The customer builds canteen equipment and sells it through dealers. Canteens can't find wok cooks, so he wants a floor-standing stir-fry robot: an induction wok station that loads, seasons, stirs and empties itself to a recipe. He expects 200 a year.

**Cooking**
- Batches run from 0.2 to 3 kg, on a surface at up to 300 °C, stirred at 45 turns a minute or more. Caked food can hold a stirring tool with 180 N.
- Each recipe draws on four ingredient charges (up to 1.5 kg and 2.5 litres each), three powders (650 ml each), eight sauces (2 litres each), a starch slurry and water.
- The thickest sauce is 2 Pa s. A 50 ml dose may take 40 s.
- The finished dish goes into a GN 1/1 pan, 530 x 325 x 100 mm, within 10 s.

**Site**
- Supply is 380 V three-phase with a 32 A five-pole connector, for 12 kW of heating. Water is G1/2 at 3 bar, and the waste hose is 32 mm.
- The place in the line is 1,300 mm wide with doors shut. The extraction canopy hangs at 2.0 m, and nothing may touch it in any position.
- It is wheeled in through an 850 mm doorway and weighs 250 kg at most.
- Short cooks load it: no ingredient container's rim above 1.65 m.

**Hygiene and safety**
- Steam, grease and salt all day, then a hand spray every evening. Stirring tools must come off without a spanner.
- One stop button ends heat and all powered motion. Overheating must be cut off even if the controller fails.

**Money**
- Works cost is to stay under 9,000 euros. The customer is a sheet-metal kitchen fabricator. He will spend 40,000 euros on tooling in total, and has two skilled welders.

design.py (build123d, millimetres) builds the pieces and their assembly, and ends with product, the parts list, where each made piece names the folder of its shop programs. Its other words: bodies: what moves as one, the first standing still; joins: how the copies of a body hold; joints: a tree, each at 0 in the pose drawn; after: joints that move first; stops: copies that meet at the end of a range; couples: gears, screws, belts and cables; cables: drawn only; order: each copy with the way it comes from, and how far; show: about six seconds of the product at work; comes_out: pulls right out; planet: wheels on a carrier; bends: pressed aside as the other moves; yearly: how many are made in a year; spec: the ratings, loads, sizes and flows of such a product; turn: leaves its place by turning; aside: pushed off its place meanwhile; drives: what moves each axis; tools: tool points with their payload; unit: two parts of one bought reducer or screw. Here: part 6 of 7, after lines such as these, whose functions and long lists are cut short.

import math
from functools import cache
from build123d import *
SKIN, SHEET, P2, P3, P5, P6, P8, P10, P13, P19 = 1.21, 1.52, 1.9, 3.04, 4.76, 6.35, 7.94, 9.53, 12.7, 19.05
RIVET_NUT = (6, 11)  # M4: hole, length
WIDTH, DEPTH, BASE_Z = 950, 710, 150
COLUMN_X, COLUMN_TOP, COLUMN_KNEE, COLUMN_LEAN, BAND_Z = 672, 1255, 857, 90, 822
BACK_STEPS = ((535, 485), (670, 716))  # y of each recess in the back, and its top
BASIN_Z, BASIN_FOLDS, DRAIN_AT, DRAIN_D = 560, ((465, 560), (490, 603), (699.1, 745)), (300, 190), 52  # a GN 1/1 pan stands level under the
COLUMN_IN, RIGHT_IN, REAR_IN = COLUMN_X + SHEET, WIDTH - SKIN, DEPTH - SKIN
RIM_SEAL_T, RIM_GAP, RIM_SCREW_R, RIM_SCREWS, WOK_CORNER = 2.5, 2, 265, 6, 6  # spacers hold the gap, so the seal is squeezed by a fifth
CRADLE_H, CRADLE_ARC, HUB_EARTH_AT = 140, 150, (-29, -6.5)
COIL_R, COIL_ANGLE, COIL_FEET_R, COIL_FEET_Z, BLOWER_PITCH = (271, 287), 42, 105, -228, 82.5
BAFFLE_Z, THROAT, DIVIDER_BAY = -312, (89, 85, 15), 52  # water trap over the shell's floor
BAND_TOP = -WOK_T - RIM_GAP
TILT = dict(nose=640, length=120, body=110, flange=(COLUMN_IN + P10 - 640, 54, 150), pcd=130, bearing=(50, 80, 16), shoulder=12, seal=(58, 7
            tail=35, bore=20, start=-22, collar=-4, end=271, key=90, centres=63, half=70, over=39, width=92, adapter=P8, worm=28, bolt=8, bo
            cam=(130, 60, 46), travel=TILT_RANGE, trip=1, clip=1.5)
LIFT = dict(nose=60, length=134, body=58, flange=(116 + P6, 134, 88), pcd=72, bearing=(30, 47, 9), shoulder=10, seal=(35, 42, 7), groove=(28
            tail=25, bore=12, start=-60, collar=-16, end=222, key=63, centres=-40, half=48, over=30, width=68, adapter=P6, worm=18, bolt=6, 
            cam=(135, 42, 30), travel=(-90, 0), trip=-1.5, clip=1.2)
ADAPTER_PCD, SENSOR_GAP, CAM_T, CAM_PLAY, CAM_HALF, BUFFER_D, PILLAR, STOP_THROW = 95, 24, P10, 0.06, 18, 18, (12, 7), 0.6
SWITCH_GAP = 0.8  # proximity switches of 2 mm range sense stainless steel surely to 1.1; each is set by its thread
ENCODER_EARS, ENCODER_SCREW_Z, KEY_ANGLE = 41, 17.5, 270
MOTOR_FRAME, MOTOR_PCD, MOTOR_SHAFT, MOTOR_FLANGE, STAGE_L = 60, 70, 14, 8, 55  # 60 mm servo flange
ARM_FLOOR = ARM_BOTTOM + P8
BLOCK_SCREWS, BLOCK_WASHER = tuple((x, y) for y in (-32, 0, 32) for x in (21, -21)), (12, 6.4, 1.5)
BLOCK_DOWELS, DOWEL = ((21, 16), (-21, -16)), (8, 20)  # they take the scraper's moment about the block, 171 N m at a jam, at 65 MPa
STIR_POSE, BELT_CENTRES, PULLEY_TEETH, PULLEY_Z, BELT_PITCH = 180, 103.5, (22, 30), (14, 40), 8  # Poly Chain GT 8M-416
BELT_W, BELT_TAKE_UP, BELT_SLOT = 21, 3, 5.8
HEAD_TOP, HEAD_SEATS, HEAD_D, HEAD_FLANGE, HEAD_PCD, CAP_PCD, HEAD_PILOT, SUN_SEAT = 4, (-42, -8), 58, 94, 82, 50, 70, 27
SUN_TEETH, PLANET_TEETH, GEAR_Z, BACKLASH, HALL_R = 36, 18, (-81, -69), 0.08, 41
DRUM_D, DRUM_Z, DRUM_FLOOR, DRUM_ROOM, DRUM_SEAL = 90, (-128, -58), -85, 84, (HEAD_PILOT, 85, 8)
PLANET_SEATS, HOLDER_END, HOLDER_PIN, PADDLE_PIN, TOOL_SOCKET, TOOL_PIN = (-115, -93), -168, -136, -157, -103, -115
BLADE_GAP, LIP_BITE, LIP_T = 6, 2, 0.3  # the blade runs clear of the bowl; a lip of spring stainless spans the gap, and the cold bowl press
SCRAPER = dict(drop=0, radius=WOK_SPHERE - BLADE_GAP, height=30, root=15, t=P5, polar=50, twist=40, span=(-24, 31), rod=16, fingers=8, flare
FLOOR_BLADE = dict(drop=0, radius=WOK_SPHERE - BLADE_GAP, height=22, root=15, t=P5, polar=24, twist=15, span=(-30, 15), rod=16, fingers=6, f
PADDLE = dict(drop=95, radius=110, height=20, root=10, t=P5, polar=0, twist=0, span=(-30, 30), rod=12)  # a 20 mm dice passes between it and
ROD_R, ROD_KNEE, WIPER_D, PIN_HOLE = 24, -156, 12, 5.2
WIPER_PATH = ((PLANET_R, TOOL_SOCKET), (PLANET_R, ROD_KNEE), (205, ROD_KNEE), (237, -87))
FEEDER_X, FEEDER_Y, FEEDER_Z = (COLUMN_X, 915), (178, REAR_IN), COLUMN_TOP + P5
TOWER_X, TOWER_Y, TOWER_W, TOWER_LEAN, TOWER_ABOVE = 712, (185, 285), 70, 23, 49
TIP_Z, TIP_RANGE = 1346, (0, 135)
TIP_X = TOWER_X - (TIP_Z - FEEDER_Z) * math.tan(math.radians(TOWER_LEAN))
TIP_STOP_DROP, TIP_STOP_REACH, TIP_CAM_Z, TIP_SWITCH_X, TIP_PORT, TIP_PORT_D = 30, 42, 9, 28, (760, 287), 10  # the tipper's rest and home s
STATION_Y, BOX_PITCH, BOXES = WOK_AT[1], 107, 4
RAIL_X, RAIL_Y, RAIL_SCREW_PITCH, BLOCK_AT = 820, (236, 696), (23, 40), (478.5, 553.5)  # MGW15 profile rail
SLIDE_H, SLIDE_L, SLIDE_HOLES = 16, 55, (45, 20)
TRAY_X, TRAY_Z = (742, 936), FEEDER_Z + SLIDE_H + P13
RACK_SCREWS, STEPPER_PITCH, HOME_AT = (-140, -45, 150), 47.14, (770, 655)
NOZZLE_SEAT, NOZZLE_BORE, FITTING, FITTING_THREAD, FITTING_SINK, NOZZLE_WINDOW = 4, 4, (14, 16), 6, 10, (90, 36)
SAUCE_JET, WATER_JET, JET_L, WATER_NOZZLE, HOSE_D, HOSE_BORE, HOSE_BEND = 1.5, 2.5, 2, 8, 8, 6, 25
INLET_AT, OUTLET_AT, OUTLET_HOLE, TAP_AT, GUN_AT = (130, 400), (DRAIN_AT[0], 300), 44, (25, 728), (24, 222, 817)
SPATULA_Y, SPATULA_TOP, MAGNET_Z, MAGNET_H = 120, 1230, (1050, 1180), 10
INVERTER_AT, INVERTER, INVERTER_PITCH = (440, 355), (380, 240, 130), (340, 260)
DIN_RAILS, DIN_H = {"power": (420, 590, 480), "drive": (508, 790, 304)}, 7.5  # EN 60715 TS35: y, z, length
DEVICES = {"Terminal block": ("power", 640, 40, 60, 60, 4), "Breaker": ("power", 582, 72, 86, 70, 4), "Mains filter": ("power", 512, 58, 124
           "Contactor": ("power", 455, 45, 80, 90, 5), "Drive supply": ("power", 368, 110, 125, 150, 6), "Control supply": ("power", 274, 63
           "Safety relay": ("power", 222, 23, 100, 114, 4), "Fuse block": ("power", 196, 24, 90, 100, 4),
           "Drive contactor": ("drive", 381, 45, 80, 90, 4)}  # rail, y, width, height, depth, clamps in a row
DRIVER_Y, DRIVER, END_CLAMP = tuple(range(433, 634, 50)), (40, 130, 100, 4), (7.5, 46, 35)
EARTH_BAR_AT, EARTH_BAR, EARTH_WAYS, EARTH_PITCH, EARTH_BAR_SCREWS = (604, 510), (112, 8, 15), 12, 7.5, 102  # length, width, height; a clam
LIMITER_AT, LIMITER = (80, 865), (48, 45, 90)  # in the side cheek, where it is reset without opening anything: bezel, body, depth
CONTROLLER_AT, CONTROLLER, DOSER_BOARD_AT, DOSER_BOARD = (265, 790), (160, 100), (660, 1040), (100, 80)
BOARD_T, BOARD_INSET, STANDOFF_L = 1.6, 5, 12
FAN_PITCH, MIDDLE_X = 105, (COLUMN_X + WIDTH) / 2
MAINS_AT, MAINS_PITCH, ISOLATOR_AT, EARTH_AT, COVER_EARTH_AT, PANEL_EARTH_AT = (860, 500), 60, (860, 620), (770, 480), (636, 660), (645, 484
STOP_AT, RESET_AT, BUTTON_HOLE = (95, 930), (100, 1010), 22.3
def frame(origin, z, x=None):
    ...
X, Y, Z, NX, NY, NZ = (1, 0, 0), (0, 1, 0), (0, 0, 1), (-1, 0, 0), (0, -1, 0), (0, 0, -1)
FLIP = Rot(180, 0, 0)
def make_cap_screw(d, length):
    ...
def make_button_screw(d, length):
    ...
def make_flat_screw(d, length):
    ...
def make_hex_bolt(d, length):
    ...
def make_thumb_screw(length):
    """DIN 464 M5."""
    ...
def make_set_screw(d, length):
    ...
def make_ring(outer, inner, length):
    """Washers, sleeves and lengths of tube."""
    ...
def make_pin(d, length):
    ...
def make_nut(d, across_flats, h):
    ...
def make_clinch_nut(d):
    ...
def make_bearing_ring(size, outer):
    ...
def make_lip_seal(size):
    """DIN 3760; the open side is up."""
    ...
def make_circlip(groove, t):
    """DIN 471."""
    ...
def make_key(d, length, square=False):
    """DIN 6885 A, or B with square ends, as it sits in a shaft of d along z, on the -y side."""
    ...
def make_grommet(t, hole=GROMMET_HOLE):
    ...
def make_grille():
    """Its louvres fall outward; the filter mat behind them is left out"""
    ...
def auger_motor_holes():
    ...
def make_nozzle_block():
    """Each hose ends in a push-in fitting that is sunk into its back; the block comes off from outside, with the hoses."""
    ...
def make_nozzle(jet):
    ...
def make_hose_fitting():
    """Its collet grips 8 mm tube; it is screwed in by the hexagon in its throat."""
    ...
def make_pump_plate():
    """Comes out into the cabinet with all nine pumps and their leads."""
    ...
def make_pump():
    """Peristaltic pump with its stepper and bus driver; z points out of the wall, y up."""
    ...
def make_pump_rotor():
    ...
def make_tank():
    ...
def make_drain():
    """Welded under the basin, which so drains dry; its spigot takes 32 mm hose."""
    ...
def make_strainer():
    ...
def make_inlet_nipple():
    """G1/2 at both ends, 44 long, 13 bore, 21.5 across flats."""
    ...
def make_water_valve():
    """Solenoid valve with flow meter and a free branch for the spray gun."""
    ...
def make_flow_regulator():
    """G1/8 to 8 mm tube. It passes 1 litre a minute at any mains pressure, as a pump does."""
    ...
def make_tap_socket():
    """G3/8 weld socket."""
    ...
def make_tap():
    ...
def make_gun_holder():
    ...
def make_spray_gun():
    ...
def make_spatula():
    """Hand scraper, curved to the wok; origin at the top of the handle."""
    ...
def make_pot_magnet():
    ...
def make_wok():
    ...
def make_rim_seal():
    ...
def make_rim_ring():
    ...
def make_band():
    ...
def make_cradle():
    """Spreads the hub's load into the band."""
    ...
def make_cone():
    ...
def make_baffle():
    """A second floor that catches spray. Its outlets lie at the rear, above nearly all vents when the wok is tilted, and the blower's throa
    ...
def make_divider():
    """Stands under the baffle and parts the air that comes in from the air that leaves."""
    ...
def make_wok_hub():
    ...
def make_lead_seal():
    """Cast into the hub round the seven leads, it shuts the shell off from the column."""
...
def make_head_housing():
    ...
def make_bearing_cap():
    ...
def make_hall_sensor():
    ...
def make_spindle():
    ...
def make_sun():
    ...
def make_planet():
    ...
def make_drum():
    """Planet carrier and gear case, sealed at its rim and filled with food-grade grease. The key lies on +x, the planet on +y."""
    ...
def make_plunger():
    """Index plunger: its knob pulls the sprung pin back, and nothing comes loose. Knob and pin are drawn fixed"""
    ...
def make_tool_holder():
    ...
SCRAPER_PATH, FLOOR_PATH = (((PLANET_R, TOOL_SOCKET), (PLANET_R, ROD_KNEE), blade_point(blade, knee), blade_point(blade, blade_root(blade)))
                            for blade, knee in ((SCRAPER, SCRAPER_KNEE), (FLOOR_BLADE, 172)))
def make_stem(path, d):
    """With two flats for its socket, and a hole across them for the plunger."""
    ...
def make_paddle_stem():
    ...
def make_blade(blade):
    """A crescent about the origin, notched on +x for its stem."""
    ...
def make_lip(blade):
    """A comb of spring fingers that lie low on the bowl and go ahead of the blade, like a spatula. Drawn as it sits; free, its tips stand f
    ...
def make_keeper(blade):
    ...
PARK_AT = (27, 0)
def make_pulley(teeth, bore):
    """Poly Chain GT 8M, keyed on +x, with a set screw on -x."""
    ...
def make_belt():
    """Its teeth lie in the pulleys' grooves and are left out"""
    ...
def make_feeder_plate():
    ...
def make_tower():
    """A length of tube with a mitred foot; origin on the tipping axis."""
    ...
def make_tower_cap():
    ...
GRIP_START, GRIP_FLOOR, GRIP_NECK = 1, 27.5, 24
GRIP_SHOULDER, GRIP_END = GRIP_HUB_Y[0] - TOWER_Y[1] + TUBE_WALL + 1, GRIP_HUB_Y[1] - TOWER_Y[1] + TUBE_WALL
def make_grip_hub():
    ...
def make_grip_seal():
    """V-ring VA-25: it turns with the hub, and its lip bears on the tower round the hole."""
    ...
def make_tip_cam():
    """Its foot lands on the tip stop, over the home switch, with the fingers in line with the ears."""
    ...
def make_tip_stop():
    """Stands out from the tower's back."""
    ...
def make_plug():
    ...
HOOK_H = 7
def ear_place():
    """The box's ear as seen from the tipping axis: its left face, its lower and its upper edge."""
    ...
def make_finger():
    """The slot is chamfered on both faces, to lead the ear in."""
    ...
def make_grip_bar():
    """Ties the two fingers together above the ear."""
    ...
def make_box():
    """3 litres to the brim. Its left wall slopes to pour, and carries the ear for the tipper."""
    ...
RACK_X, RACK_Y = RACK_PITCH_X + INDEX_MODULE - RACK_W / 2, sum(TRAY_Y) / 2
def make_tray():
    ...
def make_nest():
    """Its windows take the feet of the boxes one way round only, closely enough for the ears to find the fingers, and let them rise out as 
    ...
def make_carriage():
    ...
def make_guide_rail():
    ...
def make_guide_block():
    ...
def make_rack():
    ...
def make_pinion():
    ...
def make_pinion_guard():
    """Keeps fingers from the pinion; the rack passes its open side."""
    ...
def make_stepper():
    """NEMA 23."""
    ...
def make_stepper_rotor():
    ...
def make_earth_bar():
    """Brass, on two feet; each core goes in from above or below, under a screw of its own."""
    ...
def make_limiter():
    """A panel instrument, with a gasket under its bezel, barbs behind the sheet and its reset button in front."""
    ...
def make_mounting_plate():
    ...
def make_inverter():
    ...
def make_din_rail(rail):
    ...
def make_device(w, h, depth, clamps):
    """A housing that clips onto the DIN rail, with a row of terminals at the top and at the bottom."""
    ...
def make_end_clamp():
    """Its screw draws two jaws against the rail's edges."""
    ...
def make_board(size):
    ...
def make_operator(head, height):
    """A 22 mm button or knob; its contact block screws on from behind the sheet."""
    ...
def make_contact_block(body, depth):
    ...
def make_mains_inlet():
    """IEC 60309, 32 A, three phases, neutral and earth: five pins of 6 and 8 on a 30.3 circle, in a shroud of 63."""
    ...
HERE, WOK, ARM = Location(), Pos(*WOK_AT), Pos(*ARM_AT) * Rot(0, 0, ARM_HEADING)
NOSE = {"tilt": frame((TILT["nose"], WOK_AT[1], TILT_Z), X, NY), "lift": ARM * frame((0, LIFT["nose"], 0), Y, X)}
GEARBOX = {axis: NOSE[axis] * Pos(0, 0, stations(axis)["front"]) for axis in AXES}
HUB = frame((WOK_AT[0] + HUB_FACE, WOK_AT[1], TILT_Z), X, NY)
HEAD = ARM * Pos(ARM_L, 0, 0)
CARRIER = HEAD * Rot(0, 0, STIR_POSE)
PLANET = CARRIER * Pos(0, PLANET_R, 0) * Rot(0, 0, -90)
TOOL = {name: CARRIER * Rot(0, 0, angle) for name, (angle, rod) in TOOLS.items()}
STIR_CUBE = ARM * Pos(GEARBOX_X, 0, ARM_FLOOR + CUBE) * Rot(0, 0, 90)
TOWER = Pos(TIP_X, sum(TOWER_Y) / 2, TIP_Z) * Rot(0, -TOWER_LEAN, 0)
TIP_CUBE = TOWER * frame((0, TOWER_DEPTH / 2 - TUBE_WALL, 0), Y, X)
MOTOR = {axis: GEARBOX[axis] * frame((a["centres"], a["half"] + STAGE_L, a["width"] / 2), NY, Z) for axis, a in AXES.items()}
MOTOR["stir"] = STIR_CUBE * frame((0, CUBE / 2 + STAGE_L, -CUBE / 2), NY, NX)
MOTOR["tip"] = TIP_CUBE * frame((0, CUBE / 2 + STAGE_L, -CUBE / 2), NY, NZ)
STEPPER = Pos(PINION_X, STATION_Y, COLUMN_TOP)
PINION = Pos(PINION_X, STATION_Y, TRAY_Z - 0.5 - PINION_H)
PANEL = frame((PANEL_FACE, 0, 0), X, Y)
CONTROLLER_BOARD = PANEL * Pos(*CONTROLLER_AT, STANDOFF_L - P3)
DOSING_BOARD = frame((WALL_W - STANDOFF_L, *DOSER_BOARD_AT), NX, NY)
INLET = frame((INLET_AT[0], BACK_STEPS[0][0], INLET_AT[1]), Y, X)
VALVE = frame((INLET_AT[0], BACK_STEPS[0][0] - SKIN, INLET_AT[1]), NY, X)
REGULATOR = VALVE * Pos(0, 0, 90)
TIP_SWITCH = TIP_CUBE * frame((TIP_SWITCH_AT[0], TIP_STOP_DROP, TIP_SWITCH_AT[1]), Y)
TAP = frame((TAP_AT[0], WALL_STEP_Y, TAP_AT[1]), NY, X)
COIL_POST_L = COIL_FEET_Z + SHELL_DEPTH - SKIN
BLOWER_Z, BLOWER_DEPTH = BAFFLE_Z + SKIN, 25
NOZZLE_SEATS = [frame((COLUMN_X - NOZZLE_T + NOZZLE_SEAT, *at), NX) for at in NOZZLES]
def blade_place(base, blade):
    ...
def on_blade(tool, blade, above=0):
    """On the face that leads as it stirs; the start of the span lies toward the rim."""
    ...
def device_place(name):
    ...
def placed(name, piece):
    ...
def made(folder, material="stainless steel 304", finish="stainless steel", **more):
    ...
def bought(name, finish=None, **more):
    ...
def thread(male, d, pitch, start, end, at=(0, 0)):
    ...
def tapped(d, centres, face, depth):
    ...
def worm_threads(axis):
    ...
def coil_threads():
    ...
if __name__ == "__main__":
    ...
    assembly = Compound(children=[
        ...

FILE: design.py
        DOSING_BOARD * make_board(DOSER_BOARD),  # Dosing board-1
        *placed("Dosing standoff", make_ring(4.2, 3, STANDOFF_L)),  # Dosing standoff
        *placed("Dosing board screw", make_button_screw(3, 6)),  # Dosing board screw
        Pos(COLUMN_X, 0, 0) * make_nozzle_block(),  # Nozzle block-1
        *placed("Nozzle", make_nozzle(SAUCE_JET)),  # Nozzle
        NOZZLE_SEATS[WATER_NOZZLE] * make_nozzle(WATER_JET),  # Water nozzle-1
        *placed("Hose fitting", make_hose_fitting()),  # Hose fitting
        *placed("Nozzle block screw", make_cap_screw(3, 25)),  # Nozzle block screw
        HERE * make_pump_plate(),  # Pump plate-1
        *placed("Pump plate nut", make_clinch_nut(4)),  # Pump plate nut
        *placed("Pump plate screw", make_button_screw(4, 8)),  # Pump plate screw
        *placed("Pump nut", make_clinch_nut(3)),  # Pump nut
        *placed("Pump", make_pump()),  # Pump
        *placed("Pump rotor", make_pump_rotor()),  # Pump rotor
        *placed("Pump screw", make_button_screw(3, 8)),  # Pump screw
        *placed("Sauce canister", make_tank()),  # Sauce canister
        Pos(*DRAIN_AT, BASIN_Z - SHEET) * make_drain(),  # Drain-1
        frame((OUTLET_AT[0], BACK_STEPS[0][0], OUTLET_AT[1]), NY) * make_grommet(SKIN, OUTLET_HOLE),  # Drain grommet-1
        Pos(*DRAIN_AT, BASIN_Z) * make_strainer(),  # Strainer-1
        INLET * make_inlet_nipple(),  # Inlet nipple-1
        VALVE * make_water_valve(),  # Water valve-1
        REGULATOR * make_flow_regulator(),  # Flow regulator-1
        VALVE * Pos(0, 0, 14) * make_ring(19, 13, 2),  # Inlet gasket-1
        TAP * make_tap_socket(),  # Tap socket-1
        TAP * Pos(0, 0, 3) * make_tap(),  # Tap-1
        Pos(*GUN_AT) * make_gun_holder(),  # Gun holder-1
        Pos(*GUN_AT) * make_spray_gun(),  # Spray gun-1
        *placed("Pot magnet", make_pot_magnet()),  # Pot magnet
        Pos(COLUMN_X - MAGNET_H, SPATULA_Y, SPATULA_TOP) * make_spatula(),  # Spatula-1
        WOK * make_wok(),  # Wok-1
        WOK * Pos(0, 0, BAND_TOP) * make_rim_seal(),  # Rim seal-1
        WOK * Pos(0, 0, BAND_TOP) * make_rim_ring(),  # Rim ring-1
        *placed("Rim spacer", make_ring(7, 4.3, RIM_GAP)),  # Rim spacer
        *placed("Rim screw", make_button_screw(4, 10)),  # Rim screw
        WOK * make_band(),  # Band-1
        WOK * make_cone(),  # Cone-1
        WOK * make_baffle(),  # Baffle-1
        WOK * make_divider(),  # Divider-1
        WOK * Pos(0, 0, BAFFLE_Z - THROAT[2]) * make_ring(*THROAT),  # Throat-1
        WOK * make_cradle(),  # Cradle-1
        HUB * make_wok_hub(),  # Wok hub-1
        HUB * make_lead_seal(),  # Lead seal-1
        *placed("Hub bolt", make_cap_screw(8, 40)),  # Hub bolt
        HUB * Pos(*HUB_EARTH_AT, -0.6) * make_ring(9.2, 5.3, 0.6),  # Hub earth washer-1
        *placed("Hub earth screw", make_cap_screw(5, 8)),  # Hub earth screw
        WOK * make_coil(),  # Induction coil-1
        *placed("Coil post", make_ring(12, 7, COIL_POST_L)),  # Coil post
        *placed("Coil screw", make_cap_screw(6, 130)),  # Coil screw
        WOK * make_insulation(),  # Insulation-1
        *placed("Temperature probe", make_probe()),  # Temperature probe
        WOK * Pos(0, 0, BLOWER_Z) * make_fan(92, BLOWER_DEPTH, BLOWER_PITCH, False),  # Coil blower-1
        *placed("Blower nut", make_clinch_nut(4)),  # Blower nut
        *placed("Blower screw", make_button_screw(4, 30)),  # Blower screw
        NOSE["tilt"] * make_tilt_cartridge(),  # Tilt cartridge-1
        NOSE["tilt"] * make_lip_seal(TILT["seal"]),  # Tilt seal-1
        *placed("Tilt bearing outer", make_bearing_ring(TILT["bearing"], True)),  # Tilt bearing outer
        *placed("Tilt bearing inner", make_bearing_ring(TILT["bearing"], False)),  # Tilt bearing inner
        NOSE["tilt"] * Pos(0, 0, TILT["shoulder"] + TILT["bearing"][2]) * make_ring(*spacer_size("tilt")),  # Tilt spacer-1
        NOSE["tilt"] * make_tilt_shaft(),  # Tilt shaft-1
        NOSE["tilt"] * Pos(0, 0, TILT["length"]) * make_circlip(*TILT["groove"]),  # Tilt circlip-1
        NOSE["tilt"] * Pos(0, 0, TILT["length"]) * make_adapter("tilt"),  # Tilt adapter-1
        *placed("Tilt adapter screw", make_flat_screw(6, 20)),  # Tilt adapter screw
        NOSE["tilt"] * Pos(0, 0, key_start("tilt")) * make_key(TILT["tail"], TILT["key"], True),  # Tilt key-1
        GEARBOX["tilt"] * make_worm_case("tilt"),  # Tilt gearbox-1
        GEARBOX["tilt"] * make_worm_wheel("tilt"),  # Tilt worm wheel-1
        GEARBOX["tilt"] * make_worm("tilt"),  # Tilt worm-1
        *placed("Tilt gearbox bolt", make_cap_screw(8, 100)),  # Tilt gearbox bolt
        MOTOR["tilt"] * make_motor("tilt"),  # Tilt motor-1
        MOTOR["tilt"] * make_rotor("tilt"),  # Tilt rotor-1
        *placed("Tilt motor screw", make_cap_screw(5, 16)),  # Tilt motor screw
        NOSE["tilt"] * Pos(0, 0, stations("tilt")["cam"]) * Rot(0, 0, KEY_ANGLE) * make_cam("tilt"),  # Tilt cam-1
        NOSE["tilt"] * Pos(0, 0, stations("tilt")["cam"] + CAM_T) * make_circlip(tail_groove("tilt"), TILT["clip"]),  # Tilt end clip-1
        *placed("Tilt pillar", make_ring(*PILLAR, SENSOR_GAP)),  # Tilt pillar
        *placed("Tilt buffer", make_ring(BUFFER_D, PILLAR[0], SENSOR_GAP)),  # Tilt buffer
        NOSE["tilt"] * Pos(0, 0, stations("tilt")["plate"]) * make_sensor_plate("tilt"),  # Tilt sensor plate-1
        *placed("Tilt pillar screw", make_cap_screw(6, 35)),  # Tilt pillar screw
        *placed("Tilt limit switch", make_proximity_switch(30)),  # Tilt limit switch
        *placed("Tilt switch nut", make_nut(8, 13, 4)),  # Tilt switch nut
        NOSE["tilt"] * Pos(0, 0, TILT["collar"] - FLANGE_T) * make_tilt_flange(),  # Tilt flange-1
        *placed("Cartridge bolt", make_cap_screw(8, 20)),  # Cartridge bolt
        NOSE["tilt"] * Pos(0, 0, stations("tilt")["plate"] + P3) * make_encoder(),  # Tilt encoder-1
        NOSE["tilt"] * Pos(0, 0, stations("tilt")["plate"] + P3) * make_encoder_ring(),  # Encoder ring-1
        *placed("Encoder set screw", make_set_screw(3, 5)),  # Encoder set screw
        *placed("Encoder screw", make_button_screw(3, 6)),  # Encoder screw
        NOSE["lift"] * make_lift_cartridge(),  # Lift cartridge-1
        NOSE["lift"] * make_lip_seal(LIFT["seal"]),  # Lift seal-1
        *placed("Lift bearing outer", make_bearing_ring(LIFT["bearing"], True)),  # Lift bearing outer
        *placed("Lift bearing inner", make_bearing_ring(LIFT["bearing"], False)),  # Lift bearing inner
        NOSE["lift"] * Pos(0, 0, LIFT["shoulder"] + LIFT["bearing"][2]) * make_ring(*spacer_size("lift")),  # Lift spacer-1
        NOSE["lift"] * make_lift_shaft(),  # Lift shaft-1
        NOSE["lift"] * Pos(0, 0, LIFT["length"]) * make_circlip(*LIFT["groove"]),  # Lift circlip-1
        NOSE["lift"] * Pos(0, 0, LIFT["length"]) * make_adapter("lift"),  # Lift adapter-1
        *placed("Lift adapter screw", make_flat_screw(6, 25)),  # Lift adapter screw
        *placed("Lift gearbox pin", make_pin(6, 16)),  # Lift gearbox pin
        NOSE["lift"] * Pos(0, 0, key_start("lift")) * make_key(LIFT["tail"], LIFT["key"], True),  # Lift key-1
        GEARBOX["lift"] * make_worm_case("lift"),  # Lift gearbox-1
        GEARBOX["lift"] * make_worm_wheel("lift"),  # Lift worm wheel-1
        GEARBOX["lift"] * make_worm("lift"),  # Lift worm-1
        *placed("Lift gearbox bolt", make_cap_screw(6, 75)),  # Lift gearbox bolt
        MOTOR["lift"] * make_motor("braked"),  # Lift motor-1
        MOTOR["lift"] * make_rotor("braked"),  # Lift rotor-1
        *placed("Lift motor screw", make_cap_screw(5, 16)),  # Lift motor screw
        NOSE["lift"] * Pos(0, 0, stations("lift")["cam"]) * Rot(0, 0, KEY_ANGLE) * make_cam("lift"),  # Lift cam-1
        NOSE["lift"] * Pos(0, 0, stations("lift")["cam"] + CAM_T) * make_circlip(tail_groove("lift"), LIFT["clip"]),  # Lift end clip-1
        *placed("Lift pillar", make_ring(*PILLAR, SENSOR_GAP)),  # Lift pillar
        NOSE["lift"] * Pos(*spacer_places("lift")[1], stations("lift")["back"]) * Rot(0, 0, cam_edges("lift", (0, 0))[1]) * make_down_stop(),  # Down stop-1
        *placed("Lift buffer", make_ring(BUFFER_D, PILLAR[0], SENSOR_GAP)),  # Lift buffer
        NOSE["lift"] * Pos(0, 0, stations("lift")["plate"]) * make_sensor_plate("lift"),  # Lift sensor plate-1
        *placed("Lift pillar screw", make_cap_screw(6, 35)),  # Lift pillar screw
        *placed("Lift limit switch", make_proximity_switch(30)),  # Lift limit switch
        *placed("Lift switch nut", make_nut(8, 13, 4)),  # Lift switch nut
        ARM * make_arm_cover(),  # Arm cover-1
        ARM * make_arm_plate(),  # Arm plate-1
        ARM * Pos(0, 0, ARM_FLOOR) * make_arm_gasket(),  # Arm gasket-1
        ARM * make_slot_seal(),  # Slot seal-1
        ARM * make_arm_lead_seal(),  # Arm lead seal-1
        *placed("Arm cover screw", make_flat_screw(4, 16)),  # Arm cover screw
        ARM * make_pivot_block(),  # Pivot block-1
        *placed("Block washer", make_ring(*BLOCK_WASHER)),  # Block washer
        *placed("Block screw", make_button_screw(6, 25)),  # Block screw
        *placed("Block dowel", make_pin(*DOWEL)),  # Block dowel
        *placed("Block set screw", make_set_screw(8, 30)),  # Block set screw
        NOSE["lift"] * Pos(0, 0, ARM_KEY[0]) * make_key(LIFT["bearing"][0], ARM_KEY[1]),  # Arm key-1
        STIR_CUBE * make_cube_case(),  # Stir gearbox-1
        STIR_CUBE * make_cube_output(),  # Stir gearbox output-1
        STIR_CUBE * make_cube_input(180),  # Stir gearbox input-1
        MOTOR["stir"] * make_motor("stir"),  # Stir motor-1
        MOTOR["stir"] * make_rotor("stir"),  # Stir rotor-1
        *placed("Stir motor screw", make_cap_screw(5, 16)),  # Stir motor screw
        *placed("Stir gearbox washer", make_ring(10, 5.3, 1)),  # Stir gearbox washer
        *placed("Stir gearbox screw", make_button_screw(5, 16)),  # Stir gearbox screw
        STIR_CUBE * Pos(0, 0, 1) * make_pulley(PULLEY_TEETH[0], MOTOR_SHAFT),  # Small pulley-1
        STIR_CUBE * Pos(0, 0, 27) * make_ring(20, 5.3, 1.5),  # Pulley washer-1
        *placed("Pulley screw", make_button_screw(5, 12)),  # Pulley screw
        CARRIER * Pos(0, 0, PULLEY_Z[0]) * make_pulley(PULLEY_TEETH[1], 20),  # Large pulley-1
        *placed("Pulley set screw", make_set_screw(5, 16)),  # Pulley set screw
        CARRIER * Pos(*PARK_AT, PULLEY_Z[0]) * make_pin(6, 3),  # Park magnet-1
        HEAD * Pos(0, 0, (sum(PULLEY_Z) - BELT_W) / 2) * make_belt(),  # Belt-1
        HEAD * make_head_housing(),  # Head housing-1
        *placed("Head screw", make_cap_screw(5, 14)),  # Head screw
        *placed("Spindle bearing outer", make_bearing_ring((20, 42, 12), True)),  # Spindle bearing outer
        *placed("Spindle bearing inner", make_bearing_ring((20, 42, 12), False)),  # Spindle bearing inner
        HEAD * Pos(0, 0, HEAD_SEATS[0] + 12) * make_ring(*SPINDLE_SPACER),  # Spindle spacer-1
        HEAD * Pos(0, 0, HEAD_TOP) * make_bearing_cap(),  # Bearing cap-1
        *placed("Cap screw", make_button_screw(4, 10)),  # Cap screw
        HEAD * Pos(-HALL_R, 0, HEAD_TOP + P3) * make_hall_sensor(),  # Hall sensor-1
        *placed("Hall screw", make_button_screw(3, 8)),  # Hall screw
        HEAD * Rot(0, 0, 180 / SUN_TEETH) * make_sun(),  # Sun gear-1
        CARRIER * Rot(0, 0, 90) * make_spindle(),  # Spindle-1
        CARRIER * Pos(0, 0, HEAD_TOP) * make_circlip(*SPINDLE_CLIP),  # Spindle circlip-1
        CARRIER * Rot(0, 0, 90) * Pos(0, 0, SPINDLE_KEYS[0][1]) * make_key(16, SPINDLE_KEYS[0][2]),  # Drum key-1

        CARRIER * Rot(0, 0, 90) * Pos(0, 0, SPINDLE_KEYS[1][1]) * make_key(20, SPINDLE_KEYS[1][2]),  # Pulley key-1
        CARRIER * make_drum(),  # Drum-1
        CARRIER * Pos(0, 0, DRUM_Z[1]) * FLIP * make_lip_seal(DRUM_SEAL),  # Drum seal-1
        CARRIER * Pos(0, 0, DRUM_Z[0] - 3) * make_ring(25, 6.4, 3),  # Drum washer-1
        *placed("Drum screw", make_hex_bolt(6, 16)),  # Drum screw
        *placed("Planet bearing outer", make_bearing_ring((12, 28, 8), True)),  # Planet bearing outer
        *placed("Planet bearing inner", make_bearing_ring((12, 28, 8), False)),  # Planet bearing inner
        PLANET * Pos(0, 0, PLANET_SEATS[0] + 8) * make_ring(*PLANET_SPACER),  # Planet spacer-1
        PLANET * Pos(0, 0, DRUM_Z[0]) * make_lip_seal(PLANET_SEAL),  # Planet seal-1
        *placed("Retainer washer", make_ring(12, 4.3, 1)),  # Retainer washer
        *placed("Retainer screw", make_button_screw(4, 8)),  # Retainer screw
        PLANET * make_planet(),  # Planet pinion-1
        PLANET * make_tool_holder(),  # Tool holder-1
        *placed("Holder pin", make_hex_bolt(4, 20)),  # Holder pin
        PLANET * make_paddle_stem(),  # Paddle stem-1
        blade_place(PLANET, PADDLE) * make_blade(PADDLE),  # Paddle blade-1
        *placed("Paddle pin", make_thumb_screw(20)),  # Paddle pin
        TOOL["scraper"] * make_stem(SCRAPER_PATH, SCRAPER["rod"]),  # Scraper stem-1
        blade_place(TOOL["scraper"], SCRAPER) * make_blade(SCRAPER),  # Scraper blade-1
        on_blade("scraper", SCRAPER) * make_lip(SCRAPER),  # Scraper lip-1
        on_blade("scraper", SCRAPER, LIP_T) * make_keeper(SCRAPER),  # Scraper keeper-1
        TOOL["floor"] * make_stem(FLOOR_PATH, FLOOR_BLADE["rod"]),  # Floor stem-1
        blade_place(TOOL["floor"], FLOOR_BLADE) * make_blade(FLOOR_BLADE),  # Floor blade-1
        on_blade("floor", FLOOR_BLADE) * make_lip(FLOOR_BLADE),  # Floor lip-1
        on_blade("floor", FLOOR_BLADE, LIP_T) * make_keeper(FLOOR_BLADE),  # Floor keeper-1
        *placed("Lip screw", make_button_screw(4, 8)),  # Lip screw
        TOOL["wiper"] * make_stem(WIPER_PATH, WIPER_D),  # Rim wiper-1
        *placed("Tool pin", make_plunger()),  # Tool pin
        HERE * make_feeder_plate(),  # Feeder plate-1
        *placed("Feeder screw", make_button_screw(4, 16)),  # Feeder screw
        TOWER * make_tower(),  # Tower-1
        TOWER * Pos(0, 0, TOWER_ABOVE) * make_tower_cap(),  # Tower cap-1
        TIP_CUBE * make_cube_case(),  # Tip gearbox-1
        TIP_CUBE * make_cube_output(),  # Tip gearbox output-1
        TIP_CUBE * make_cube_input(270),  # Tip gearbox input-1
        MOTOR["tip"] * make_motor("braked"),  # Tip motor-1
        MOTOR["tip"] * make_rotor("braked"),  # Tip rotor-1
        *placed("Tip motor screw", make_cap_screw(5, 16)),  # Tip motor screw
        *placed("Tip gearbox screw", make_button_screw(5, 10)),  # Tip gearbox screw
        TIP_CUBE * make_grip_hub(),  # Gripper hub-1
        TIP_CUBE * make_grip_seal(),  # Gripper seal-1
        TIP_CUBE * make_tip_cam(),  # Tip cam-1
        TIP_CUBE * make_tip_stop(),  # Tip stop-1
        TIP_SWITCH * Pos(0, 0, SWITCH_GAP) * make_proximity_switch(30),  # Tip switch-1
        TIP_SWITCH * Pos(0, 0, P5) * make_nut(8, 13, 4),  # Tip switch nut-1
        Pos(*TIP_PORT, COLUMN_TOP) * make_grommet(P5, TIP_PORT_D),  # Tip grommet-1
        *placed("Finger", make_finger()),  # Finger
        Pos(TIP_X + ear_place()[0], STATION_Y, TIP_Z + ear_place()[2] + HOOK_H) * make_grip_bar(),  # Gripper bar-1
        TIP_CUBE * Pos(0, 0, GRIP_FLOOR) * make_ring(20, 5.3, 1.5),  # Gripper washer-1
        *placed("Gripper screw", make_cap_screw(5, 12)),  # Gripper screw
        TIP_CUBE * Pos(0, 0, GRIP_END) * make_plug(),  # Hub plug-1
        Pos(RAIL_X, 0, FEEDER_Z) * make_guide_rail(),  # Guide rail-1
        *placed("Guide block", make_guide_block()),  # Guide block
        *placed("Rail screw", make_cap_screw(4, 10)),  # Rail screw
        *placed("Index stop", make_ring(7, 4.3, 8)),  # Index stop
        *placed("Index stop screw", make_cap_screw(4, 12)),  # Index stop screw
        STEPPER * make_stepper(),  # Index motor-1
        STEPPER * make_stepper_rotor(),  # Index rotor-1
        *placed("Index motor screw", make_button_screw(4, 12)),  # Index motor screw
        STEPPER * Pos(0, 0, P5) * make_pinion_guard(),  # Pinion guard-1
        *placed("Guard screw", make_button_screw(4, 30)),  # Guard screw
        PINION * make_pinion(),  # Index pinion-1
        *placed("Pinion set screw", make_set_screw(5, 6)),  # Pinion set screw
        Pos(*HOME_AT, TRAY_Z - SWITCH_GAP) * FLIP * make_proximity_switch(40),  # Home switch-1
        Pos(*HOME_AT, FEEDER_Z) * make_nut(8, 13, 4),  # Home switch nut-1
        Pos(0, 0, FEEDER_Z + SLIDE_H) * make_carriage(),  # Carriage-1
        Pos(0, 0, TRAY_Z) * make_tray(),  # Tray-1
        *placed("Tray screw", make_flat_screw(4, 20)),  # Tray screw
        Pos(RACK_X, RACK_Y, TRAY_Z) * make_rack(),  # Rack-1
        *placed("Rack screw", make_flat_screw(4, 14)),  # Rack screw
        Pos(0, 0, TRAY_Z + P3) * make_nest(),  # Nest-1
        *placed("Nest screw", make_button_screw(3, 10)),  # Nest screw
        *placed("Box", make_box()),  # Box
        PANEL * make_mounting_plate(),  # Mounting plate-1
        *placed("Plate screw", make_cap_screw(5, 10)),  # Plate screw
        PANEL * Pos(*INVERTER_AT) * make_inverter(),  # Inverter-1
        *placed("Inverter nut", make_clinch_nut(6)),  # Inverter nut
        *placed("Inverter screw", make_button_screw(6, 10)),  # Inverter screw
        PANEL * Pos(*DIN_RAILS["power"][:2]) * make_din_rail("power"),  # Power rail-1
        PANEL * Pos(*DIN_RAILS["drive"][:2]) * make_din_rail("drive"),  # Drive rail-1
        *placed("DIN rail nut", make_clinch_nut(4)),  # DIN rail nut
        *placed("DIN rail screw", make_button_screw(4, 6)),  # DIN rail screw
        device_place("Terminal block") * make_device(*DEVICES["Terminal block"][2:]),  # Terminal block-1
        device_place("Breaker") * make_device(*DEVICES["Breaker"][2:]),  # Breaker-1
        device_place("Mains filter") * make_device(*DEVICES["Mains filter"][2:]),  # Mains filter-1
        device_place("Contactor") * make_device(*DEVICES["Contactor"][2:]),  # Contactor-1
        device_place("Drive supply") * make_device(*DEVICES["Drive supply"][2:]),  # Drive supply-1
        device_place("Control supply") * make_device(*DEVICES["Control supply"][2:]),  # Control supply-1
        device_place("Safety relay") * make_device(*DEVICES["Safety relay"][2:]),  # Safety relay-1
        device_place("Fuse block") * make_device(*DEVICES["Fuse block"][2:]),  # Fuse block-1
        device_place("Drive contactor") * make_device(*DEVICES["Drive contactor"][2:]),  # Drive contactor-1
        PANEL * Pos(*EARTH_BAR_AT) * make_earth_bar(),  # Earth bar-1
        *placed("Earth bar nut", make_clinch_nut(4)),  # Earth bar nut
        *placed("Earth bar screw", make_button_screw(4, 20)),  # Earth bar screw
        frame((WIDTH, *LIMITER_AT), X, Y) * make_limiter(),  # Limiter-1
        *placed("End clamp", make_end_clamp()),  # End clamp
        *placed("Motor driver", make_device(*DRIVER)),  # Motor driver
        CONTROLLER_BOARD * make_board(CONTROLLER),  # Controller board-1
        *placed("Controller standoff", make_ring(4.2, 3, STANDOFF_L)),  # Controller standoff
        *placed("Controller screw", make_button_screw(3, 6)),  # Controller screw
        *placed("Fan", make_fan(120, 38, FAN_PITCH, True)),  # Fan
        *placed("Grille", make_grille()),  # Grille
        *placed("Fan screw", make_button_screw(4, 16)),  # Fan screw
        *placed("Grille screw", make_button_screw(4, 10)),  # Grille screw
        *placed("Back vent nut", make_clinch_nut(4)),  # Back vent nut
        *placed("Floor vent nut", make_clinch_nut(4)),  # Floor vent nut
        frame((WIDTH, *STOP_AT), X) * make_operator(40, 30),  # Stop button-1
        frame((RIGHT_IN, *STOP_AT), X, Y) * make_contact_block(30, 42),  # Stop contacts-1
        frame((WIDTH, *RESET_AT), X) * make_operator(24, 14),  # Reset button-1
        frame((RIGHT_IN, *RESET_AT), X, Y) * make_contact_block(30, 42),  # Reset contacts-1
        frame((ISOLATOR_AT[0], DEPTH, ISOLATOR_AT[1]), Y) * make_operator(48, 28),  # Isolator knob-1
        frame((ISOLATOR_AT[0], REAR_IN, ISOLATOR_AT[1]), Y, X) * make_contact_block(54, 58),  # Isolator-1
        frame((MAINS_AT[0], DEPTH, MAINS_AT[1]), Y, X) * make_mains_inlet(),  # Mains inlet-1
        *placed("Mains inlet screw", make_button_screw(4, 10)),  # Mains inlet screw
        *placed("Earth stud", make_pin(6, 16)),  # Earth stud
        *placed("Earth washer", make_ring(11, 6.4, 0.7)),  # Earth washer
        *placed("Earth nut", make_nut(6, 10, 5.2)),  # Earth nut
        *placed("Wall grommet", make_grommet(SHEET)),  # Wall grommet
        *placed("Housing grommet", make_grommet(SKIN)),  # Housing grommet
        *placed("Plate grommet", make_grommet(P3)),  # Plate grommet
    ])

product = {
    "name": "Stir-fry robot",
    "yearly": 200,
    "pieces": {
        "Front rail": made("front_rail"),
        "Rear rail": made("rear_rail"),
        "Cross rail": made("cross_rail"),
        "Cover rail": made("cover_rail"),
        "Rail cap": made("rail_cap"),
        "Leg": made("leg"),
        "Caster plate": made("caster_plate"),
        "Column post": made("column_post"),
        "Top rail": made("top_rail"),
        "Middle deck rail": made("middle_deck_rail"),
        "Rear deck rail": made("rear_deck_rail"),
        "Front post": made("front_post"),
        "Left post": made("left_post"),
        "Panel tab": made("panel_tab"),
        "Rail nut": bought("knurled rivet nut M4, flush head", "stainless steel", material="stainless steel 304", threads=tapped(4, [(0, 0)], 0, -RIVET_NUT[1])),
        "Post nut": bought("knurled rivet nut M4, flush head", "stainless steel", material="stainless steel 304", threads=tapped(4, [(0, 0)], 0, -RIVET_NUT[1])),
        "Deck nut": bought("knurled rivet nut M4, flush head", "stainless steel", material="stainless steel 304", threads=tapped(4, [(0, 0)], 0, -RIVET_NUT[1])),
        "Bearing plate": made("bearing_plate"),
        "Lift bracket": made("lift_bracket"),
        "Caster": bought("levelling caster 60F, 50 mm wheel, 250 kg", "#8c8a82 paint", grams=480, material="aluminium A380"),
        "Caster wheel": bought("levelling caster 60F, 50 mm wheel, 250 kg", "black plastic", grams=70, material="PA6"),
        "Caster bolt": bought("ISO4762 M8x16", "stainless steel"),
        "Floor": made("floor"),
        "Left side": made("left_side"),
        "Back": made("back"),
        "Splash wall": made("splash_wall"),
        "Basin": made("basin"),
        "Apron": made("apron"),
        "Wall liner": made("wall_liner"),
        "Wall cap": made("wall_cap"),
        "Column wall": made("column_wall"),
        "Duct cover": made("duct_cover"),
        "Duct front": made("duct_front"),
        "Duct back": made("duct_back"),
        "Duct stud": bought("STUD M4x16", "stainless steel"),
        "Duct gasket": made("duct_gasket", "silicone", "light grey rubber"),
        "Duct lid": made("duct_lid"),
        "Duct nut": bought("DIN466 M4", "stainless steel"),
        "Hose gasket": made("hose_gasket", "silicone", "light grey rubber"),
        "Hose plate": made("hose_plate"),
        "Duct drain": made("duct_drain"),
        "Hose plate nut": bought("CLINCH M4", "stainless steel"),
        "Hose plate screw": bought("ISO7380 M4x8", "stainless steel"),
        "Drip cup": bought("beaker 0.5 litre", "clear", grams=45, material="PP"),
        "Column front": made("column_front"),
        "Stile": made("stile"),
        "Inner front": made("inner_front"),
        "Side cheek": made("side_cheek"),
        "Side cover": made("side_cover"),
        "Column back": made("column_back"),
        "Wall nut": bought("CLINCH M3", "stainless steel"),
        "Side cover tape": bought("self-adhesive closed-cell EPDM foam tape 10 x 3", "black rubber", material="foam"),
        "Side cover washer": bought("retaining washer for M4, 8 x 2", "black plastic", material="PA6"),
        "Side cover screw": bought("ISO7380 M4x12", "stainless steel"),
        "Flush pull": bought("snap-in flush pull 66 x 30", "dark grey plastic", grams=12, material="ABS"),
        "Post cheek": made("post_cheek"),
        "Post front": made("post_front"),
        "Post back": made("post_back"),
        "Screen glass": bought("touch computer 11.6 inch 24 V 20 W, with readout behind one cover glass", "#0c0c0e paint", grams=400, material="glass"),
        "Touch computer": bought("touch computer 11.6 inch 24 V 20 W, with readout behind one cover glass", "#dcdad8 plastic", grams=900, material="PC-ABS V0"),
        "Readout": bought("touch computer 11.6 inch 24 V 20 W, with readout behind one cover glass", "#26262a plastic", grams=50, material="PC-ABS V0"),
        "Door": made("door", "stainless steel 430", "stainless steel"),
        "Narrow door": made("narrow_door", "stainless steel 430", "stainless steel"),
        "Door pull": made("door_pull", "aluminium 6063-T6", "anodised aluminium"),
        "Narrow pull": made("narrow_pull", "aluminium 6063-T6", "anodised aluminium"),
        "Pull screw": bought("ISO7380 M4x6", "stainless steel"),
        "Upper pivot": bought("grooved pin ISO 8740 6x12", "stainless steel", material="stainless steel 303"),
        "Hinge plate": made("hinge_plate"),
        "Lower pivot": bought("grooved pin ISO 8740 6x16", "stainless steel", material="stainless steel 303"),
        "Pivot washer": bought("NYLON M6"),
        "Upper washer": bought("NYLON M6"),
        "Hinge plate screw": bought("ISO7380 M4x16", "stainless steel"),
        "Catch plate": made("catch_plate"),
        "Door catch": bought("magnetic door catch 20 N", "white plastic", grams=20, material="PA6"),
        "Catch screw": bought("ISO7380 M3x8", "stainless steel"),
        "Housing shell": made("housing_shell"),
        "Housing front": made("housing_front"),
        "Housing back": made("housing_back"),
        "Housing shelf": made("housing_shelf"),
        "Housing wall": made("housing_wall"),
        "Housing partition": made("housing_partition"),
        "Niche": made("niche"),
        "Doser stand": made("doser_stand"),
        "Stand lug": made("stand_lug"),
        "Stand screw": bought("ISO7380 M4x6", "blackened steel"),
        "Hatch": made("hatch"),
        "Niche side": made("niche_side"),
        "Hatch nut": bought("CLINCH M4", "stainless steel"),
        "Hatch tape": bought("self-adhesive closed-cell EPDM foam tape 10 x 3", "black rubber", material="foam"),
        "Hatch washer": bought("retaining washer for M4, 8 x 2", "black plastic", material="PA6"),
        "Hatch screw": bought("ISO7380 M4x10", "blackened steel"),
        "Hood wrap": made("hood_wrap"),
        "Hood cheek": made("hood_cheek"),
        "Rear hood cheek": made("rear_hood_cheek"),
        "Hood switch": bought("coded magnetic safety sensor 36 x 26 x 13, two contacts, 24 V", "red plastic", grams=35, material="PBT-GF30"),
        "Hood magnet": bought("coded magnet for a safety sensor 36 x 26 x 13", "red plastic", grams=25, material="PBT-GF30"),
        "Hood switch stud": bought("STUD M4x20", "stainless steel"),
        "Hood switch nut": bought("ISO10511 M4", "stainless steel"),
        "Hood pull": bought("snap-in flush pull 66 x 30", "dark grey plastic", grams=12, material="ABS"),
        "Hinge leaf": bought("friction hinge 50 mm, 2.5 N m, with a stop at 106 degrees", "stainless steel", grams=35, material="stainless steel 304"),
        "Hinge flap": bought("friction hinge 50 mm, 2.5 N m, with a stop at 106 degrees", "stainless steel", grams=25, material="stainless steel 304"),
        "Hinge bar": made("hinge_bar"),
        "Leaf screw": bought("ISO7380 M4x8", "stainless steel"),
        "Flap screw": bought("ISO7380 M4x8", "stainless steel"),
        "Auger motor": bought("geared stepper 42 mm, 5:1, 24 V 1 A, 1 N m", "black paint", grams=330, threads=tapped(3, auger_motor_holes(), 0, -7)),
        "Auger motor shaft": bought("geared stepper 42 mm, 5:1, 24 V 1 A, 1 N m", "steel", grams=90),
        "Auger motor screw": bought("ISO7380 M3x6", "stainless steel"),
        "Auger hub": made("auger_hub"),
        "Auger": made("auger"),
        "Auger core": made("auger_core"),
        "Short auger": made("short_auger"),
        "Short core": made("short_core"),
        "Auger set screw": bought("ISO4026 M4x4", "stainless steel"),
        "Doser": made("doser", "acetal (POM)", "#d8dadc plastic"),
        "Long spout": made("long_spout"),
        "Short spout": made("short_spout"),
        "Spout cap": bought("cross-slit valve sleeve with bead for 20 mm tube, 36 long", "clear", grams=5, material="silicone"),
        "Cap clamp": bought("stepless ear clamp 23.5 x 7", "stainless steel", grams=3, material="stainless steel 304"),
        "Spout set screw": bought("ISO4026 M4x12", "stainless steel"),
        "Doser stud": bought("STUD M4x16", "stainless steel"),
        "Doser nut": bought("DIN466 M4", "stainless steel"),
        "Hopper": made("hopper", "copolyester", "clear"),
        "Hopper lid": made("hopper_lid", "PP", "#606468 plastic"),
        "Starch bottle": bought("bottle 1 litre with suction cap", "clear", grams=95, material="PP"),
        "Dosing board": made("dosing_board", "FR4", "green plastic"),
        "Dosing standoff": bought("STANDOFF M3x12", "stainless steel"),
        "Dosing board screw": bought("ISO7380 M3x6", "stainless steel"),
        "Nozzle block": made("nozzle_block"),
        "Nozzle": made("nozzle"),
        "Water nozzle": made("water_nozzle"),
        "Hose fitting": bought("push-in fitting M6 to 8 mm tube, 16 bar, with face seal", "stainless steel", grams=11, material="stainless steel 316", threads=[thread(True, FITTING_THREAD, 1, 0, -4.5)]),
        "Nozzle block screw": bought("ISO4762 M3x25", "stainless steel"),
        "Pump plate": made("pump_plate"),
        "Pump plate nut": bought("CLINCH M4", "stainless steel"),
        "Pump plate screw": bought("ISO7380 M4x8", "stainless steel"),
        "Pump nut": bought("CLINCH M3", "stainless steel"),
        "Pump": bought("peristaltic pump 1000 ml/min, with 24 V 0.5 A stepper and RS-485 driver", "#e8e8e4 plastic", grams=330),
        "Pump rotor": bought("peristaltic pump 1000 ml/min, with 24 V 0.5 A stepper and RS-485 driver", "black plastic", grams=70),
        "Pump screw": bought("ISO7380 M3x8", "stainless steel"),
        "Sauce canister": bought("canister 2.5 litres with suction cap", "#eeeeea plastic", grams=150, material="PP"),
        "Drain": bought("weld-in sink waste 52 mm with 32 mm spigot", "stainless steel", grams=190, material="stainless steel 304"),
        "Drain grommet": bought("grommet 44 x 1.2", "black rubber", material="rubber EPDM"),
        "Strainer": bought("basket strainer 45 mm", "stainless steel", grams=35, material="stainless steel 304"),
        "Inlet nipple": bought("bulkhead nipple G1/2 x 44", "stainless steel", grams=75, material="stainless steel 304", threads=[thread(True, 21, 1.814, -1, -15.5)]),
        "Water valve": bought("solenoid valve G1/2 24 V 6 W with flow meter and branch", "brass", grams=420, threads=[thread(False, 21, 1.814, 0, 16), thread(True, 9.7, 0.907, 90, 98)]),
        "Flow regulator": bought("constant-flow regulator G1/8, 1 l/min from 1 to 10 bar, with 8 mm push-in outlet", "brass", grams=45, threads=[thread(False, 9.7, 0.907, 0, 9)]),
        "Inlet gasket": bought("flat gasket 19x13x2", "black rubber", material="rubber EPDM"),
        "Tap socket": bought("weld socket G3/8 with hose tail", "stainless steel", grams=45, material="stainless steel 304", threads=[thread(False, 16.6, 1.337, 3, -12)]),
        "Tap": bought("ball tap G3/8 with hose union", "chrome", grams=330, threads=[thread(True, 16.6, 1.337, 0, -10)]),
        "Gun holder": made("gun_holder"),
        "Spray gun": bought("pre-rinse spray gun", "chrome", grams=320),
        "Pot magnet": bought("rubber-faced pot magnet 25 mm, 50 N, with M3 stud", "stainless steel", grams=35, threads=[thread(True, 3, 0.5, 0, -6)]),
        "Spatula": made("spatula", "stainless steel 430", "#1e1e20 paint"),
        "Wok": made("wok", "stainless steel 430", "stainless steel"),
        "Rim seal": made("rim_seal", "silicone", "light grey rubber"),
        "Rim ring": made("rim_ring"),
        "Rim spacer": bought("spacer ring 7x4.3x2", "stainless steel", material="stainless steel 304"),
        "Rim screw": bought("ISO7380 M4x10", "stainless steel"),
        "Band": made("band"),
        "Cone": made("cone"),
        "Baffle": made("baffle"),
        "Divider": made("divider"),
        "Throat": made("throat"),
        "Cradle": made("cradle"),
        "Wok hub": made("wok_hub"),
        "Lead seal": bought("neutral-cure RTV silicone potting for 250 C, 12 ml", "light grey rubber", grams=14, material="silicone"),
        "Hub bolt": bought("ISO4762 M8x40", "stainless steel"),
        "Hub earth washer": bought("toothed lock washer DIN 6798 A 5.3", "stainless steel", material="stainless steel 304"),
        "Hub earth screw": bought("ISO4762 M5x8", "stainless steel"),
        "Induction coil": bought("dished litz induction coil 380 mm 12 kW, potted on a PPS former with ferrites, with NTC and 155 C thermal switch in the winding", "copper", grams=4200, threads=coil_threads()),
        "Coil post": made("coil_post"),
        "Coil screw": bought("ISO4762 M6x130", "stainless steel"),
        "Insulation": bought("glass-fibre felt pad 380 x 12", "white felt", grams=230, material="felt"),
        "Temperature probe": bought("spring-loaded type K thermocouple M12", "stainless steel", grams=50, threads=[thread(True, 12, 1, -13, -29)]),
        "Coil blower": bought("fan 92 x 25 24 V 10 W, IP68, with tacho output", "black plastic", grams=150),
        "Blower nut": bought("CLINCH M4", "stainless steel"),
        "Blower screw": bought("ISO7380 M4x30", "stainless steel"),
        "Tilt cartridge": made("tilt_cartridge", "aluminium 6061-T6", "anodised aluminium"),
        "Tilt seal": bought("lip seal 58x72x8 FKM", "black rubber", material="rubber FKM"),
        "Tilt bearing outer": bought("stainless ball bearing 6010-2RS 50x80x16", "stainless steel", grams=160),
        "Tilt bearing inner": bought("stainless ball bearing 6010-2RS 50x80x16", "stainless steel", grams=100),
        "Tilt spacer": made("tilt_spacer", "aluminium 6061-T6", "aluminium"),
        "Tilt shaft": made("tilt_shaft"),
        "Tilt circlip": bought("circlip DIN 471 50x2", "blackened steel", material="spring steel", flexible=True),
        "Tilt adapter": made("tilt_adapter"),
        "Tilt adapter screw": bought("ISO10642 M6x20", "stainless steel"),
        "Tilt key": bought("parallel key DIN 6885 B 10x8x90", "steel", material="steel C45"),
        "Tilt gearbox": bought("worm gearbox 63, 60:1, bore 35, with 5:1 planetary stage", "#5a7fa6 paint", grams=4600, threads=worm_threads("tilt")),
        "Tilt worm wheel": bought("worm gearbox 63, 60:1, bore 35, with 5:1 planetary stage", "bronze", grams=1700),
        "Tilt worm": bought("worm gearbox 63, 60:1, bore 35, with 5:1 planetary stage", "steel", grams=500),
        "Tilt gearbox bolt": bought("ISO4762 M8x100", "stainless steel"),
        "Tilt motor": bought("servo motor 48 V 400 W 10 A with brake and encoder", "black paint", grams=1500),
        "Tilt rotor": bought("servo motor 48 V 400 W 10 A with brake and encoder", "steel", grams=400),
        "Tilt motor screw": bought("ISO4762 M5x16", "stainless steel"),
        "Tilt cam": made("tilt_cam", "stainless steel 420"),
        "Tilt end clip": bought("circlip DIN 471 35x1.5", "blackened steel", material="spring steel", flexible=True),
        "Tilt pillar": made("pillar"),
        "Tilt buffer": bought("rubber sleeve 18x12x24", "black rubber", material="rubber NBR"),
        "Tilt sensor plate": made("tilt_sensor_plate"),
        "Tilt pillar screw": bought("ISO4762 M6x35", "stainless steel"),
        "Tilt limit switch": bought("inductive proximity switch M8 x 30, 24 V", "chrome", grams=15, threads=[thread(True, 8, 1, 0, 30)]),
        "Tilt switch nut": bought("ISO4035 M8x1"),
        "Tilt flange": made("tilt_flange"),
        "Cartridge bolt": bought("ISO4762 M8x20", "stainless steel"),
        "Tilt encoder": bought("absolute hollow-shaft encoder 35 mm 24 V", "black paint", grams=130),
        "Encoder ring": bought("absolute hollow-shaft encoder 35 mm 24 V", "aluminium", grams=60, threads=[{"male": False, "d": 3, "pitch": 0.5, "from": [22.5, 0, ENCODER_SCREW_Z], "to": [17.5, 0, ENCODER_SCREW_Z]}]),
        "Encoder set screw": bought("ISO4026 M3x5", "stainless steel"),
        "Encoder screw": bought("ISO7380 M3x6", "stainless steel"),
        "Lift cartridge": made("lift_cartridge", "aluminium 6061-T6", "anodised aluminium"),
        "Lift seal": bought("lip seal 35x42x7 FKM", "black rubber", material="rubber FKM"),
        "Lift bearing outer": bought("stainless ball bearing 6906-2RS 30x47x9", "stainless steel", grams=28),
        "Lift bearing inner": bought("stainless ball bearing 6906-2RS 30x47x9", "stainless steel", grams=17),
        "Lift spacer": made("lift_spacer", "aluminium 6061-T6", "aluminium"),
        "Lift shaft": made("lift_shaft"),
        "Lift circlip": bought("circlip DIN 471 30x1.5", "blackened steel", material="spring steel", flexible=True),
        "Lift adapter": made("lift_adapter"),
        "Lift adapter screw": bought("ISO10642 M6x25", "stainless steel"),
        "Lift gearbox pin": bought("grooved pin ISO 8740 6x16", "stainless steel", material="stainless steel 303"),
        "Lift key": bought("parallel key DIN 6885 B 8x7x63", "steel", material="steel C45"),
        "Lift gearbox": bought("worm gearbox 40, 60:1, bore 25, with 5:1 planetary stage", "#5a7fa6 paint", grams=1900, threads=worm_threads("lift")),
        "Lift worm wheel": bought("worm gearbox 40, 60:1, bore 25, with 5:1 planetary stage", "bronze", grams=600),
        "Lift worm": bought("worm gearbox 40, 60:1, bore 25, with 5:1 planetary stage", "steel", grams=250),
        "Lift gearbox bolt": bought("ISO4762 M6x75", "stainless steel"),
        "Lift motor": bought("brushless motor 48 V 100 W 3 A with brake and encoder", "black paint", grams=950),
        "Lift rotor": bought("brushless motor 48 V 100 W 3 A with brake and encoder", "steel", grams=250),
        "Lift motor screw": bought("ISO4762 M5x16", "stainless steel"),
        "Lift cam": made("lift_cam", "stainless steel 420"),
        "Lift end clip": bought("circlip DIN 471 25x1.2", "blackened steel", material="spring steel", flexible=True),
        "Lift pillar": made("pillar"),
        "Down stop": made("down_stop"),
        "Lift buffer": bought("rubber sleeve 18x12x24", "black rubber", material="rubber NBR"),
        "Lift sensor plate": made("lift_sensor_plate"),
        "Lift pillar screw": bought("ISO4762 M6x35", "stainless steel"),
        "Lift limit switch": bought("inductive proximity switch M8 x 30, 24 V", "chrome", grams=15, threads=[thread(True, 8, 1, 0, 30)]),
        "Lift switch nut": bought("ISO4035 M8x1"),
        "Arm cover": made("arm_cover", "aluminium A356", "polished aluminium"),
        "Arm plate": made("arm_plate", "aluminium 6061-T6", "#505256 anodised aluminium"),
        "Arm gasket": made("arm_gasket", "silicone", "dark grey rubber"),
        "Slot seal": made("slot_seal", "silicone", "dark grey rubber"),
        "Arm lead seal": bought("neutral-cure RTV silicone potting for 250 C, 2 ml", "light grey rubber", grams=2, material="silicone"),
        "Arm cover screw": bought("ISO10642 M4x16", "stainless steel"),
        "Pivot block": made("pivot_block", "aluminium 6061-T6", "aluminium"),
        "Block washer": bought("sealing washer 6.4x12x1.5 with bonded FKM face", "stainless steel", material="stainless steel 304"),
        "Block screw": bought("ISO7380 M6x25", "stainless steel"),
